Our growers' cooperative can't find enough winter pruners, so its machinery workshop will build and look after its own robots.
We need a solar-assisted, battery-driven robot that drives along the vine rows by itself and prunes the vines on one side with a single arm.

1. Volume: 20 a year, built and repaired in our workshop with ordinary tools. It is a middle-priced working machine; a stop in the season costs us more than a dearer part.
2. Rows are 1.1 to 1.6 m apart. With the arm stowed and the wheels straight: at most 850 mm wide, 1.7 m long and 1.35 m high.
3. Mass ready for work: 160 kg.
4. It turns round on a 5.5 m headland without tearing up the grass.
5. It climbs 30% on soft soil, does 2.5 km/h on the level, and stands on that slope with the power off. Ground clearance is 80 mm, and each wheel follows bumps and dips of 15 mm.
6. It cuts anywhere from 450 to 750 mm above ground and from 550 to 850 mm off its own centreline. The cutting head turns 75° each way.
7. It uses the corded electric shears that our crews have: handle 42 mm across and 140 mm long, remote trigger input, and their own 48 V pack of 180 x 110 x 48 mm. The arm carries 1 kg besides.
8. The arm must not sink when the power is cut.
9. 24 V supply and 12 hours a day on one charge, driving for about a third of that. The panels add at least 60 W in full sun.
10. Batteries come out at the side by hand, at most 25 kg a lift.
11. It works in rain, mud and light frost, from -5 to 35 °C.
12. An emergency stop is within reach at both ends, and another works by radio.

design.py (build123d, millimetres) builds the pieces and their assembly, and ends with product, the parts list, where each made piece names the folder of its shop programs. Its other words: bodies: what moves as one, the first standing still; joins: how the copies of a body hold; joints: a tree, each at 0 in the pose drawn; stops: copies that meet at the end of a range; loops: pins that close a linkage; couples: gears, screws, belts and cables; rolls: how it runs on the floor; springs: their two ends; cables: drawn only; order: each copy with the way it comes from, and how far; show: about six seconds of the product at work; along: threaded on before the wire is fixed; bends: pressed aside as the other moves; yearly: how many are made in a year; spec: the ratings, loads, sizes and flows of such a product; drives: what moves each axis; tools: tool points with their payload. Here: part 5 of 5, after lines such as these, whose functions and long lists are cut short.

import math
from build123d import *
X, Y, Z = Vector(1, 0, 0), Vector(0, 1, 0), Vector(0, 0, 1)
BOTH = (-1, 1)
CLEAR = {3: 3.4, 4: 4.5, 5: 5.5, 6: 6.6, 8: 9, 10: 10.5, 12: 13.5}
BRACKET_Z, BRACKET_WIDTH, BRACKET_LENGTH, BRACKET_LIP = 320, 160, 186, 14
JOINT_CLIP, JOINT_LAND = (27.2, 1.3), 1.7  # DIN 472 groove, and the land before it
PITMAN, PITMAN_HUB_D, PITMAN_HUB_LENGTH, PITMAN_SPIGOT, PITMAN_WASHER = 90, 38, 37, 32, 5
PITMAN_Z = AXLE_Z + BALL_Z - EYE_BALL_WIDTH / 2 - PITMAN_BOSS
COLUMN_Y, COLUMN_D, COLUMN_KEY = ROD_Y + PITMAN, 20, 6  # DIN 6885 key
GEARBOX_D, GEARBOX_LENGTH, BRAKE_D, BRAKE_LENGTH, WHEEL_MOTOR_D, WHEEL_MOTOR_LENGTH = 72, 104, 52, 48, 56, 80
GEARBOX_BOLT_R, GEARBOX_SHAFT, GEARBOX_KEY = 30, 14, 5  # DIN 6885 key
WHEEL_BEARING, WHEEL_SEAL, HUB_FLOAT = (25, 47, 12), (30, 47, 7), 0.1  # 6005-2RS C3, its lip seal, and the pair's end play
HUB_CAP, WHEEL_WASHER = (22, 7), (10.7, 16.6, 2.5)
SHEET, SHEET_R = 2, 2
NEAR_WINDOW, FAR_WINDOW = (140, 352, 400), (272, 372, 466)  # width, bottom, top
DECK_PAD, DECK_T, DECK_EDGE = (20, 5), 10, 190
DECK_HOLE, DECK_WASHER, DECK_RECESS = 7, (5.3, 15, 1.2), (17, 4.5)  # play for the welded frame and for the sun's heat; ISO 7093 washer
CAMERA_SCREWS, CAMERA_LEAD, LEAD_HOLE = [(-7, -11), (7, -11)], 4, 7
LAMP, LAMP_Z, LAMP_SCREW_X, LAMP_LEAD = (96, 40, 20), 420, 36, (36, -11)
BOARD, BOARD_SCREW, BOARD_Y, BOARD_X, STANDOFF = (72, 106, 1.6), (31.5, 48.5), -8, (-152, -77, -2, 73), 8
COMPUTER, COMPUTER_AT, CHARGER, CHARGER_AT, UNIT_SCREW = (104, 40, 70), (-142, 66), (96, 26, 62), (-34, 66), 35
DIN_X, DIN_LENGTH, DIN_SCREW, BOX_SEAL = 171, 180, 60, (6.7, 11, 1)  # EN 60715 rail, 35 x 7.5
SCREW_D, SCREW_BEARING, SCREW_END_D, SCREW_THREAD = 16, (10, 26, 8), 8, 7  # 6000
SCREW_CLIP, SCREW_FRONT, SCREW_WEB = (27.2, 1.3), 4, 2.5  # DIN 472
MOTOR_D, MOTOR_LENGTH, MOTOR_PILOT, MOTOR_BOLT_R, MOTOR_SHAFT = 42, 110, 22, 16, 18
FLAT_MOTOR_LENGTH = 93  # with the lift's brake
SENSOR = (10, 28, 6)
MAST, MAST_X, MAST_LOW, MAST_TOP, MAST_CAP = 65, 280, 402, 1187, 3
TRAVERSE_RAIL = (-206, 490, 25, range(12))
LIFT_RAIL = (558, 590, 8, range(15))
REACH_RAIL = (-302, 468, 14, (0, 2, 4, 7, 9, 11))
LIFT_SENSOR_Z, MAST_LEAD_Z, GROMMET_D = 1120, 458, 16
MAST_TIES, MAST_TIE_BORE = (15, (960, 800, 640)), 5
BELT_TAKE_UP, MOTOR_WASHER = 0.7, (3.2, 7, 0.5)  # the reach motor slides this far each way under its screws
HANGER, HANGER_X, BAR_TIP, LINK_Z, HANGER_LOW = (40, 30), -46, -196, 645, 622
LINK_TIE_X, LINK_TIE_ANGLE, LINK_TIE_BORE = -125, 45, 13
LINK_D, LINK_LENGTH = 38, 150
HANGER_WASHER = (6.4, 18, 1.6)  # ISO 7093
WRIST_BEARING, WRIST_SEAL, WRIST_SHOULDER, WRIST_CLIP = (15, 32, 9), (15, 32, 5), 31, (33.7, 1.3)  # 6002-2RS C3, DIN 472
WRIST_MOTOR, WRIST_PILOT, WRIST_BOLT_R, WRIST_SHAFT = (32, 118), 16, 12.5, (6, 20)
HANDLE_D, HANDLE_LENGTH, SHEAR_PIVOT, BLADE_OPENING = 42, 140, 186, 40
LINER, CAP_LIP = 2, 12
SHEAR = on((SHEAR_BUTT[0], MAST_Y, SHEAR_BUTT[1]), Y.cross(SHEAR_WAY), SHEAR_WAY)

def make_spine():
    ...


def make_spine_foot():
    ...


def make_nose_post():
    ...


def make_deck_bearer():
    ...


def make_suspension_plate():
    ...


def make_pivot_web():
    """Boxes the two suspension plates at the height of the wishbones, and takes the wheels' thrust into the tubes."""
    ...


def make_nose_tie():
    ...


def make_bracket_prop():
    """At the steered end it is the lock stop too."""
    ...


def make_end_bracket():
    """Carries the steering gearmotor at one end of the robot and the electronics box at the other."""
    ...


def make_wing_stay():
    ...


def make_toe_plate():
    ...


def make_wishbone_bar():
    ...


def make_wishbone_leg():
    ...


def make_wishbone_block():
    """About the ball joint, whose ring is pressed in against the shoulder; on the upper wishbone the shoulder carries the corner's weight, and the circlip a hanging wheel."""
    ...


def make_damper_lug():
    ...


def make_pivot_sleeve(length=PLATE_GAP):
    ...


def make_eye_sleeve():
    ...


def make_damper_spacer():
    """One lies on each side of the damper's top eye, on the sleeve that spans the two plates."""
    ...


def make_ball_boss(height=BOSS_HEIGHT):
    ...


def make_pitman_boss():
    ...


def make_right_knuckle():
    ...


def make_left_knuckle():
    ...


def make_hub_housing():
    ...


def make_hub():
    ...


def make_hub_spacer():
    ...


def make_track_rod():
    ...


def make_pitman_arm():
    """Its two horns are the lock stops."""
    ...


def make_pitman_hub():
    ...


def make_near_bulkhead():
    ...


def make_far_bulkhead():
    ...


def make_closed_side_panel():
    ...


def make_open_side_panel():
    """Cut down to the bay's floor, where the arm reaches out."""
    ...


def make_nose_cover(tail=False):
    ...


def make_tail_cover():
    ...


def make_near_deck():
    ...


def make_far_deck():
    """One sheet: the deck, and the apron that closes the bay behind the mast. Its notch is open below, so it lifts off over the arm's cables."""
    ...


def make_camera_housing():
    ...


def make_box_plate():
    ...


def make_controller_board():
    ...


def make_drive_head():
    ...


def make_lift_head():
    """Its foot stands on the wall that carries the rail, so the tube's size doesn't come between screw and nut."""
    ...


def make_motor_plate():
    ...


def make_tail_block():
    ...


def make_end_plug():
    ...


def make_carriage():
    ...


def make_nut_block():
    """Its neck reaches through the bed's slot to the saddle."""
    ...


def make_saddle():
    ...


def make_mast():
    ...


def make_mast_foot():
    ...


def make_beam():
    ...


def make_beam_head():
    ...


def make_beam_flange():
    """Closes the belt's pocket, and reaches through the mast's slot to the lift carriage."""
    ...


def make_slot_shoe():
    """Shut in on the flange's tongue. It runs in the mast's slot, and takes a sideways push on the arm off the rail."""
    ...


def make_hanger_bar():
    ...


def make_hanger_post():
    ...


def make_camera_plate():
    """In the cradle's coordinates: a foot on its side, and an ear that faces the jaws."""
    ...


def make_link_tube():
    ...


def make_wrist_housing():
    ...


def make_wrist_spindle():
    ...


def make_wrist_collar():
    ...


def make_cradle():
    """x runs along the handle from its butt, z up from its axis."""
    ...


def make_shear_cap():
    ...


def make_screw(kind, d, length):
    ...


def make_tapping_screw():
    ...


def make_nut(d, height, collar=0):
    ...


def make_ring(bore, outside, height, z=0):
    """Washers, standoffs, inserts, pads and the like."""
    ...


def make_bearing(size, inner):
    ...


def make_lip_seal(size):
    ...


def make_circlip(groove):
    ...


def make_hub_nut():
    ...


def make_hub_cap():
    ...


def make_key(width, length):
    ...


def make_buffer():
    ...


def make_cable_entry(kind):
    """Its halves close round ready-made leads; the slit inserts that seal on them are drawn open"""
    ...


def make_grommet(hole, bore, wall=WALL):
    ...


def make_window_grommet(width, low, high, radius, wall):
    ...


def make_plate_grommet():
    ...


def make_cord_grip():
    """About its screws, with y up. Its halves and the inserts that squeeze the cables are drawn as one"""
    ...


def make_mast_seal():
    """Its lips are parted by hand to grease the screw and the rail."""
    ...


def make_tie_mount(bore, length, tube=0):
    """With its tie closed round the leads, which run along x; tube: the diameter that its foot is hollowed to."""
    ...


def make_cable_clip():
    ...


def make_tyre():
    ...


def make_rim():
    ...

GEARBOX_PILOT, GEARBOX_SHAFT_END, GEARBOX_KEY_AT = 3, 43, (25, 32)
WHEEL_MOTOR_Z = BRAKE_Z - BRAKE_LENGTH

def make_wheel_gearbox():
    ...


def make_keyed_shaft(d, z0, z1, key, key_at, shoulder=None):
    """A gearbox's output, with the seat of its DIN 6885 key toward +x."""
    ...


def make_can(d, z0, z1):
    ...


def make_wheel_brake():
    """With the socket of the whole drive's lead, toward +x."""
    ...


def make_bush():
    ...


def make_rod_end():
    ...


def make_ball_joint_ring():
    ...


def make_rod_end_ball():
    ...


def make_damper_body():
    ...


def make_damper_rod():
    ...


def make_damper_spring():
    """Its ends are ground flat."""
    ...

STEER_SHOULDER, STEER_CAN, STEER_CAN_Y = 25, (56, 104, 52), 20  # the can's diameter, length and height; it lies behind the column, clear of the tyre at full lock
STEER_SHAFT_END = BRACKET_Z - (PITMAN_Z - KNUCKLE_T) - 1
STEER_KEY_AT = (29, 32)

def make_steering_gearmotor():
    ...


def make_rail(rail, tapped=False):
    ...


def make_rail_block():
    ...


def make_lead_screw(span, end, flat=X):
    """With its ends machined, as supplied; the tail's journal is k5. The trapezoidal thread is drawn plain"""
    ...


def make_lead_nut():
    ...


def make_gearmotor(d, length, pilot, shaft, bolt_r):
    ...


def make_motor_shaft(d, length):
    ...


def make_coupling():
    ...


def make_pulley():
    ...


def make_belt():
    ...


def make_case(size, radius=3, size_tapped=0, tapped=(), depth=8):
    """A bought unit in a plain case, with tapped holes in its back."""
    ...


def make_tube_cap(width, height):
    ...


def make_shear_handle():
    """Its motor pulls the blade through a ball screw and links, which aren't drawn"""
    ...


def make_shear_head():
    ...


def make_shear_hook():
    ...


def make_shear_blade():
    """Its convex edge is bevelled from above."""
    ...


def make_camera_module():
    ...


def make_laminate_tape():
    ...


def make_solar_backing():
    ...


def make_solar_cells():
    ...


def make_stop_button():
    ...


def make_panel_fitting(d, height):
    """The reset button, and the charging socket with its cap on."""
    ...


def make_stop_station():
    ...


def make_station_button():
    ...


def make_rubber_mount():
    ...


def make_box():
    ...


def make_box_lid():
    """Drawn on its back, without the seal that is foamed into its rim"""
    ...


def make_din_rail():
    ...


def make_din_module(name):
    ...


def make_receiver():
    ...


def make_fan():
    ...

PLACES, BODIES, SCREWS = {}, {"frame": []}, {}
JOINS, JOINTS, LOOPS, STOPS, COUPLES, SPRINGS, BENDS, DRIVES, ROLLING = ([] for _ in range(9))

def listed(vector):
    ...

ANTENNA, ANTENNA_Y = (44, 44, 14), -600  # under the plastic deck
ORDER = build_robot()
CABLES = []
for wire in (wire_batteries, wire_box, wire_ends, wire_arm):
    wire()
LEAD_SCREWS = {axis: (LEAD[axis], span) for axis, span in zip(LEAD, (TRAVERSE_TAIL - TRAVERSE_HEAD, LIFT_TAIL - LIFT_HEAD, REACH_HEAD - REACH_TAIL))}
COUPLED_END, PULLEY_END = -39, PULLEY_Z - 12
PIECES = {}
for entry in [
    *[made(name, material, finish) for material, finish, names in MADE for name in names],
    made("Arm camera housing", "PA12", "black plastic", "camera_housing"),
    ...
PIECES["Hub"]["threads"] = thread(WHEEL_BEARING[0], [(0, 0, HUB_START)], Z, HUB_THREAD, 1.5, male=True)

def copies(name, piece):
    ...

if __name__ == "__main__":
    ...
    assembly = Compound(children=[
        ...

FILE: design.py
        *copies("Traverse rail", make_rail(TRAVERSE_RAIL)),  # Traverse rail
        *copies("Rail block", make_rail_block()),  # Rail block
        *copies("Home sensor", make_case(SENSOR, 1.5, 4, [(0, 0)], SENSOR[2])),  # Home sensor
        *copies("Traverse screw", make_lead_screw(LEAD_SCREWS["Traverse"][1], COUPLED_END)),  # Traverse screw
        *copies("Traverse nut", make_lead_nut()),  # Traverse nut
        *copies("Nut block", make_nut_block()),  # Nut block
        *copies("Drive head", make_drive_head()),  # Drive head
        *copies("Screw bearing inner ring", make_bearing(SCREW_BEARING, inner=True)),  # Screw bearing inner ring
        *copies("Screw bearing outer ring", make_bearing(SCREW_BEARING, inner=False)),  # Screw bearing outer ring
        *copies("Screw circlip", make_circlip(SCREW_CLIP[0])),  # Screw circlip
        *copies("Buffer", make_buffer()),  # Buffer
        *copies("Screw lock nut", make_nut(10, 5, 1.5)),  # Screw lock nut
        *copies("Coupling", make_coupling()),  # Coupling
        *copies("Screw motor", make_gearmotor(MOTOR_D, MOTOR_LENGTH, MOTOR_PILOT, SCREW_END_D, MOTOR_BOLT_R)),  # Screw motor
        *copies("Screw motor shaft", make_motor_shaft(SCREW_END_D, MOTOR_SHAFT)),  # Screw motor shaft
        *copies("Motor plate", make_motor_plate()),  # Motor plate
        *copies("Tail block", make_tail_block()),  # Tail block
        *copies("Saddle", make_saddle()),  # Saddle
        *copies("Near bulkhead", make_near_bulkhead()),  # Near bulkhead
        *copies("Window grommet", make_window_grommet(*NEAR_WINDOW, 10, SHEET)),  # Window grommet
        *copies("Spine", make_spine()),  # Spine
        *copies("Suspension plate", make_suspension_plate()),  # Suspension plate
        *copies("Pivot web", make_pivot_web()),  # Pivot web
        *copies("Nose tie", make_nose_tie()),  # Nose tie
        *copies("Nose post", make_nose_post()),  # Nose post
        *copies("Spine foot", make_spine_foot()),  # Spine foot
        *copies("Deck bearer", make_deck_bearer()),  # Deck bearer
        *copies("Wing stay", make_wing_stay()),  # Wing stay
        *copies("End bracket", make_end_bracket()),  # End bracket
        *copies("Bracket prop", make_bracket_prop()),  # Bracket prop
        *copies("Plate grommet", make_plate_grommet()),  # Plate grommet
        *copies("Far bulkhead", make_far_bulkhead()),  # Far bulkhead
        *copies("Toe plate", make_toe_plate()),  # Toe plate
        *copies("Ball boss", make_ball_boss()),  # Ball boss
        *copies("Steering gearmotor", make_steering_gearmotor()),  # Steering gearmotor
        *copies("Steering shaft", make_keyed_shaft(COLUMN_D, -59.9, STEER_SHAFT_END, COLUMN_KEY, STEER_KEY_AT, (STEER_SHOULDER, BRACKET_Z - PITMAN_Z - PITMAN_HUB_LENGTH))),  # Steering shaft
        *copies("Steering key", make_key(COLUMN_KEY, STEER_KEY_AT[1])),  # Steering key
        *copies("Pitman arm", make_pitman_arm()),  # Pitman arm
        *copies("Pitman hub", make_pitman_hub()),  # Pitman hub
        *copies("Pitman boss", make_pitman_boss()),  # Pitman boss
        *copies("Pitman washer", make_ring(8.4, 30, PITMAN_WASHER)),  # Pitman washer
        *copies("Wishbone bar", make_wishbone_bar()),  # Wishbone bar
        *copies("Wishbone leg", make_wishbone_leg()),  # Wishbone leg
        *copies("Wishbone block", make_wishbone_block()),  # Wishbone block
        *copies("Bush", make_bush()),  # Bush
        *copies("Pivot sleeve", make_pivot_sleeve()),  # Pivot sleeve
        *copies("Ball joint ring", make_ball_joint_ring()),  # Ball joint ring
        *copies("Ball joint ball", make_rod_end_ball()),  # Ball joint ball
        *copies("Ball joint circlip", make_circlip(JOINT_CLIP[0])),  # Ball joint circlip
        *copies("Rod end", make_rod_end()),  # Rod end
        *copies("Rod end ball", make_rod_end_ball()),  # Rod end ball
        *copies("Jam nut", make_nut(12, 6)),  # Jam nut
        *copies("Damper lug", make_damper_lug()),  # Damper lug
        *copies("Damper body", make_damper_body()),  # Damper body
        *copies("Damper rod", make_damper_rod()),  # Damper rod
        *copies("Damper spring", make_damper_spring()),  # Damper spring
        *copies("Eye sleeve", make_eye_sleeve()),  # Eye sleeve
        *copies("Damper spacer", make_damper_spacer()),  # Damper spacer
        *copies("Lock nut M10", make_nut(10, 8.4, 3)),  # Lock nut M10
        *copies("Left knuckle", make_left_knuckle()),  # Left knuckle
        *copies("Wheel gearbox", make_wheel_gearbox()),  # Wheel gearbox
        *copies("Wheel gearbox shaft", make_keyed_shaft(GEARBOX_SHAFT, -29.9, GEARBOX_SHAFT_END, GEARBOX_KEY, GEARBOX_KEY_AT)),  # Wheel gearbox shaft
        *copies("Wheel brake", make_wheel_brake()),  # Wheel brake
        *copies("Wheel motor", make_can(WHEEL_MOTOR_D, WHEEL_MOTOR_Z - WHEEL_MOTOR_LENGTH, WHEEL_MOTOR_Z)),  # Wheel motor
        *copies("Wheel key", make_key(GEARBOX_KEY, GEARBOX_KEY_AT[1])),  # Wheel key
        *copies("Hub housing", make_hub_housing()),  # Hub housing
        *copies("Wheel bearing inner ring", make_bearing(WHEEL_BEARING, inner=True)),  # Wheel bearing inner ring
        *copies("Wheel bearing outer ring", make_bearing(WHEEL_BEARING, inner=False)),  # Wheel bearing outer ring
        *copies("Wheel seal", make_lip_seal(WHEEL_SEAL)),  # Wheel seal
        *copies("Hub", make_hub()),  # Hub
        *copies("Hub spacer", make_hub_spacer()),  # Hub spacer
        *copies("Hub nut", make_hub_nut()),  # Hub nut
        *copies("Hub cap", make_hub_cap()),  # Hub cap
        *copies("Track rod", make_track_rod()),  # Track rod
        *copies("Right knuckle", make_right_knuckle()),  # Right knuckle
        *copies("Box", make_box()),  # Box
        *copies("Rubber mount", make_rubber_mount()),  # Rubber mount
        *copies("Sealing washer", make_ring(*BOX_SEAL)),  # Sealing washer
        *copies("Box plate", make_box_plate()),  # Box plate
        *copies("Standoff", make_ring(3, 4.2, STANDOFF)),  # Standoff
        *copies("Controller board", make_controller_board()),  # Controller board
        *copies("Receiver", make_receiver()),  # Receiver
        *copies("Computer", make_case(COMPUTER, 3, 4, [(s * UNIT_SCREW, 0) for s in BOTH])),  # Computer
        *copies("Charge controller", make_case(CHARGER, 3, 4, [(s * UNIT_SCREW, 0) for s in BOTH])),  # Charge controller
        *copies("Fan", make_fan()),  # Fan
        *copies("DIN rail", make_din_rail()),  # DIN rail
        *copies("Lock nut M4", make_nut(4, 3.2, 1.8)),  # Lock nut M4
        *copies("Safety relay", make_din_module("Safety relay")),  # Safety relay
        *copies("Drive contactor", make_din_module("Drive contactor")),  # Drive contactor
        *copies("Tool contactor", make_din_module("Tool contactor")),  # Tool contactor
        *copies("Drive fuse", make_din_module("Drive fuse")),  # Drive fuse
        *copies("Tool fuse", make_din_module("Tool fuse")),  # Tool fuse
        *copies("Fuse block", make_din_module("Fuse block")),  # Fuse block
        *copies("Converter", make_din_module("Converter")),  # Converter
        *copies("Low cable entry", make_cable_entry("Low")),  # Low cable entry
        *copies("Arm cable entry", make_cable_entry("Arm")),  # Arm cable entry
        *copies("Rear cable entry", make_cable_entry("Rear")),  # Rear cable entry
        *copies("Box lid", make_box_lid()),  # Box lid
        *copies("Cord grip", make_cord_grip()),  # Cord grip
        *copies("Antenna", make_case(ANTENNA, 9)),  # Antenna
        *copies("Nose cover", make_nose_cover()),  # Nose cover
        *copies("Small grommet", make_grommet(LEAD_HOLE, 4.4)),  # Small grommet
        *copies("Camera housing", make_camera_housing()),  # Camera housing
        *copies("Camera", make_camera_module()),  # Camera
        *copies("Tapping screw", make_tapping_screw()),  # Tapping screw
        *copies("Tail cover", make_tail_cover()),  # Tail cover
        *copies("Lamp", make_case(LAMP, 9, 4, [(s * LAMP_SCREW_X, 8) for s in BOTH])),  # Lamp
        *copies("Stop button", make_stop_button()),  # Stop button
        *copies("Reset button", make_panel_fitting(29, 11)),  # Reset button
        *copies("Charging socket", make_panel_fitting(34, 22)),  # Charging socket
        *copies("Tyre", make_tyre()),  # Tyre
        *copies("Rim", make_rim()),  # Rim
        *copies("Wheel washer", make_ring(*WHEEL_WASHER)),  # Wheel washer
        *copies("Mast", make_mast()),  # Mast
        *copies("Mast foot", make_mast_foot()),  # Mast foot
        *copies("Lift rail", make_rail(LIFT_RAIL, tapped=True)),  # Lift rail
        *copies("Lift screw", make_lead_screw(LEAD_SCREWS["Lift"][1], COUPLED_END)),  # Lift screw
        *copies("Lift nut", make_lead_nut()),  # Lift nut
        *copies("Carriage", make_carriage()),  # Carriage
        *copies("Lift head", make_lift_head()),  # Lift head
        *copies("Lift motor", make_gearmotor(MOTOR_D, FLAT_MOTOR_LENGTH, MOTOR_PILOT, SCREW_END_D, MOTOR_BOLT_R)),  # Lift motor
        *copies("Lift motor shaft", make_motor_shaft(SCREW_END_D, MOTOR_SHAFT)),  # Lift motor shaft
        *copies("End plug", make_end_plug()),  # End plug
        *copies("Mast cap", make_tube_cap(MAST, MAST)),  # Mast cap
        *copies("Stop station", make_stop_station()),  # Stop station
        *copies("Station button", make_station_button()),  # Station button
        *copies("Mast tie", make_tie_mount(MAST_TIE_BORE, 16)),  # Mast tie
        *copies("Grommet", make_grommet(GROMMET_D, 12)),  # Grommet
        *copies("Slot seal", make_mast_seal()),  # Slot seal
        *copies("Beam flange", make_beam_flange()),  # Beam flange
        *copies("Slot shoe", make_slot_shoe()),  # Slot shoe
        *copies("Beam", make_beam()),  # Beam
        *copies("Reach rail", make_rail(REACH_RAIL, tapped=True)),  # Reach rail
        *copies("Cable clip", make_cable_clip()),  # Cable clip
        *copies("Reach screw", make_lead_screw(LEAD_SCREWS["Reach"][1], PULLEY_END, -X)),  # Reach screw
        *copies("Reach nut", make_lead_nut()),  # Reach nut
        *copies("Beam head", make_beam_head()),  # Beam head
        *copies("Motor washer", make_ring(*MOTOR_WASHER)),  # Motor washer
        *copies("Pulley", make_pulley()),  # Pulley
        *copies("Belt", make_belt()),  # Belt
        *copies("Hanger bar", make_hanger_bar()),  # Hanger bar
        *copies("Hanger post", make_hanger_post()),  # Hanger post
        *copies("Link tube", make_link_tube()),  # Link tube
        *copies("Bar cap", make_tube_cap(*HANGER)),  # Bar cap
        *copies("Link tie", make_tie_mount(LINK_TIE_BORE, 24, LINK_D)),  # Link tie
        *copies("Camera plate", make_camera_plate()),  # Camera plate
        *copies("Arm camera housing", make_camera_housing()),  # Arm camera housing
        *copies("Hanger washer", make_ring(*HANGER_WASHER)),  # Hanger washer
        *copies("Wrist housing", make_wrist_housing()),  # Wrist housing
        *copies("Wrist motor", make_gearmotor(*WRIST_MOTOR, WRIST_PILOT - 0.05, WRIST_SHAFT[0], WRIST_BOLT_R)),  # Wrist motor
        *copies("Wrist motor shaft", make_motor_shaft(*WRIST_SHAFT)),  # Wrist motor shaft
        *copies("Wrist spindle", make_wrist_spindle()),  # Wrist spindle
        *copies("Wrist bearing inner ring", make_bearing(WRIST_BEARING, inner=True)),  # Wrist bearing inner ring
        *copies("Wrist bearing outer ring", make_bearing(WRIST_BEARING, inner=False)),  # Wrist bearing outer ring
        *copies("Wrist circlip", make_circlip(WRIST_CLIP[0])),  # Wrist circlip
        *copies("Wrist seal", make_lip_seal(WRIST_SEAL)),  # Wrist seal
        *copies("Cradle", make_cradle()),  # Cradle
        *copies("Threaded insert", make_ring(4, 5, 8, -8)),  # Threaded insert
        *copies("Wrist collar", make_wrist_collar()),  # Wrist collar
        *copies("Shear handle", make_shear_handle()),  # Shear handle
        *copies("Shear head", make_shear_head()),  # Shear head
        *copies("Shear hook", make_shear_hook()),  # Shear hook
        *copies("Shear blade", make_shear_blade()),  # Shear blade
        *copies("Shear cap", make_shear_cap()),  # Shear cap
        *copies("Cap liner", make_case((110, 30, LINER), 1)),  # Cap liner
        *copies("Lock nut M5", make_nut(5, 4.7, 1.5)),  # Lock nut M5
        *copies("Open side panel", make_open_side_panel()),  # Open side panel
        *copies("Closed side panel", make_closed_side_panel()),  # Closed side panel
        *copies("Deck pad", make_ring(CLEAR[5], *DECK_PAD)),  # Deck pad
        *copies("Near deck", make_near_deck()),  # Near deck
        *copies("Deck washer", make_ring(*DECK_WASHER)),  # Deck washer
        *copies("Laminate tape", make_laminate_tape()),  # Laminate tape
        *copies("Solar backing", make_solar_backing()),  # Solar backing
        *copies("Solar cells", make_solar_cells()),  # Solar cells
        *copies("Far deck", make_far_deck()),  # Far deck
        *copies("Button screw M5x12", make_screw("Button screw", 5, 12)),  # Button screw M5x12
        *copies("Button screw M4x10", make_screw("Button screw", 4, 10)),  # Button screw M4x10
        *copies("Cap screw M3x12", make_screw("Cap screw", 3, 12)),  # Cap screw M3x12
        *copies("Countersunk screw M4x10", make_screw("Countersunk screw", 4, 10)),  # Countersunk screw M4x10
        *copies("Countersunk screw M4x16", make_screw("Countersunk screw", 4, 16)),  # Countersunk screw M4x16
        *copies("Countersunk screw M3x10", make_screw("Countersunk screw", 3, 10)),  # Countersunk screw M3x10

        *copies("Set screw M4x6", make_screw("Set screw", 4, 6)),  # Set screw M4x6
        *copies("Button screw M5x16", make_screw("Button screw", 5, 16)),  # Button screw M5x16
        *copies("Cap screw M6x35", make_screw("Cap screw", 6, 35)),  # Cap screw M6x35
        *copies("Button screw M5x25", make_screw("Button screw", 5, 25)),  # Button screw M5x25
        *copies("Cap screw M3x10", make_screw("Cap screw", 3, 10)),  # Cap screw M3x10
        *copies("Cap screw M5x16", make_screw("Cap screw", 5, 16)),  # Cap screw M5x16
        *copies("Cap screw M6x16", make_screw("Cap screw", 6, 16)),  # Cap screw M6x16
        *copies("Hex bolt M8x16", make_screw("Hex bolt", 8, 16)),  # Hex bolt M8x16
        *copies("Hex bolt M8x20", make_screw("Hex bolt", 8, 20)),  # Hex bolt M8x20
        *copies("Cap screw M10x120", make_screw("Cap screw", 10, 120)),  # Cap screw M10x120
        *copies("Cap screw M10x50", make_screw("Cap screw", 10, 50)),  # Cap screw M10x50
        *copies("Cap screw M5x70", make_screw("Cap screw", 5, 70)),  # Cap screw M5x70
        *copies("Cap screw M12x30", make_screw("Cap screw", 12, 30)),  # Cap screw M12x30
        *copies("Button screw M6x10", make_screw("Button screw", 6, 10)),  # Button screw M6x10
        *copies("Button screw M3x6", make_screw("Button screw", 3, 6)),  # Button screw M3x6
        *copies("Button screw M4x8", make_screw("Button screw", 4, 8)),  # Button screw M4x8
        *copies("Cap screw M3x16", make_screw("Cap screw", 3, 16)),  # Cap screw M3x16
        *copies("Cap screw M4x12", make_screw("Cap screw", 4, 12)),  # Cap screw M4x12
        *copies("Cap screw M4x20", make_screw("Cap screw", 4, 20)),  # Cap screw M4x20
        *copies("Hex bolt M10x16", make_screw("Hex bolt", 10, 16)),  # Hex bolt M10x16
        *copies("Button screw M4x6", make_screw("Button screw", 4, 6)),  # Button screw M4x6
        *copies("Cap screw M3x35", make_screw("Cap screw", 3, 35)),  # Cap screw M3x35
        *copies("Cap screw M6x12", make_screw("Cap screw", 6, 12)),  # Cap screw M6x12
        *copies("Countersunk screw M6x35", make_screw("Countersunk screw", 6, 35)),  # Countersunk screw M6x35
        *copies("Button screw M8x12", make_screw("Button screw", 8, 12)),  # Button screw M8x12
        *copies("Button screw M6x12", make_screw("Button screw", 6, 12)),  # Button screw M6x12
        *copies("Set screw M3x5", make_screw("Set screw", 3, 5)),  # Set screw M3x5
        *copies("Cap screw M3x25", make_screw("Cap screw", 3, 25)),  # Cap screw M3x25
        *copies("Set screw M4x5", make_screw("Set screw", 4, 5)),  # Set screw M4x5
        *copies("Cap screw M5x45", make_screw("Cap screw", 5, 45)),  # Cap screw M5x45
        *copies("Button screw M5x20", make_screw("Button screw", 5, 20)),  # Button screw M5x20
    ])

product = {
    "name": "Solar vineyard pruning robot",
    "yearly": 20,
    "pieces": PIECES,
    "bodies": BODIES,
    "joins": JOINS,
    "joints": JOINTS,
    "loops": LOOPS,
    "stops": STOPS,
    "couples": COUPLES,
    "springs": SPRINGS,
    "bends": BENDS,
    "drives": DRIVES,
    "rolls": {"along": [0, -1, 0], "wheels": ROLLING},
    "tools": [{"on": "Shear hook-1", "at": listed((SHEAR * Pos(SHEAR_PIVOT + 35, 0, 0)).position), "payload_kg": 1}],
    "cables": CABLES,
    "order": ORDER,
    "show": [
        {"move": {"roll": 300, "steering": 15, "reach": -150}, "seconds": 1.2},
        {"move": {"roll": 500, "steering": 0, "lift": 220}, "seconds": 1.2},
        {"move": {"traverse": -300, "reach": 100, "wrist": 60}, "seconds": 1.4},
        {"move": {"blade": -BLADE_OPENING}, "seconds": 0.4},
        {"move": {"blade": 0, "lift": -100, "wrist": -30}, "seconds": 1.2},
        {"move": {"blade": -BLADE_OPENING}, "seconds": 0.4},
        {"move": {"blade": 0, "traverse": 0, "lift": 0, "reach": 0, "wrist": 0}, "seconds": 1.2},
    ],
    "spec": {"size": [None, 1500, 1190], "grams": 160000, "volts": 24, "run_hours": 12},  # 760 wide, and the shears reach out beyond that
}
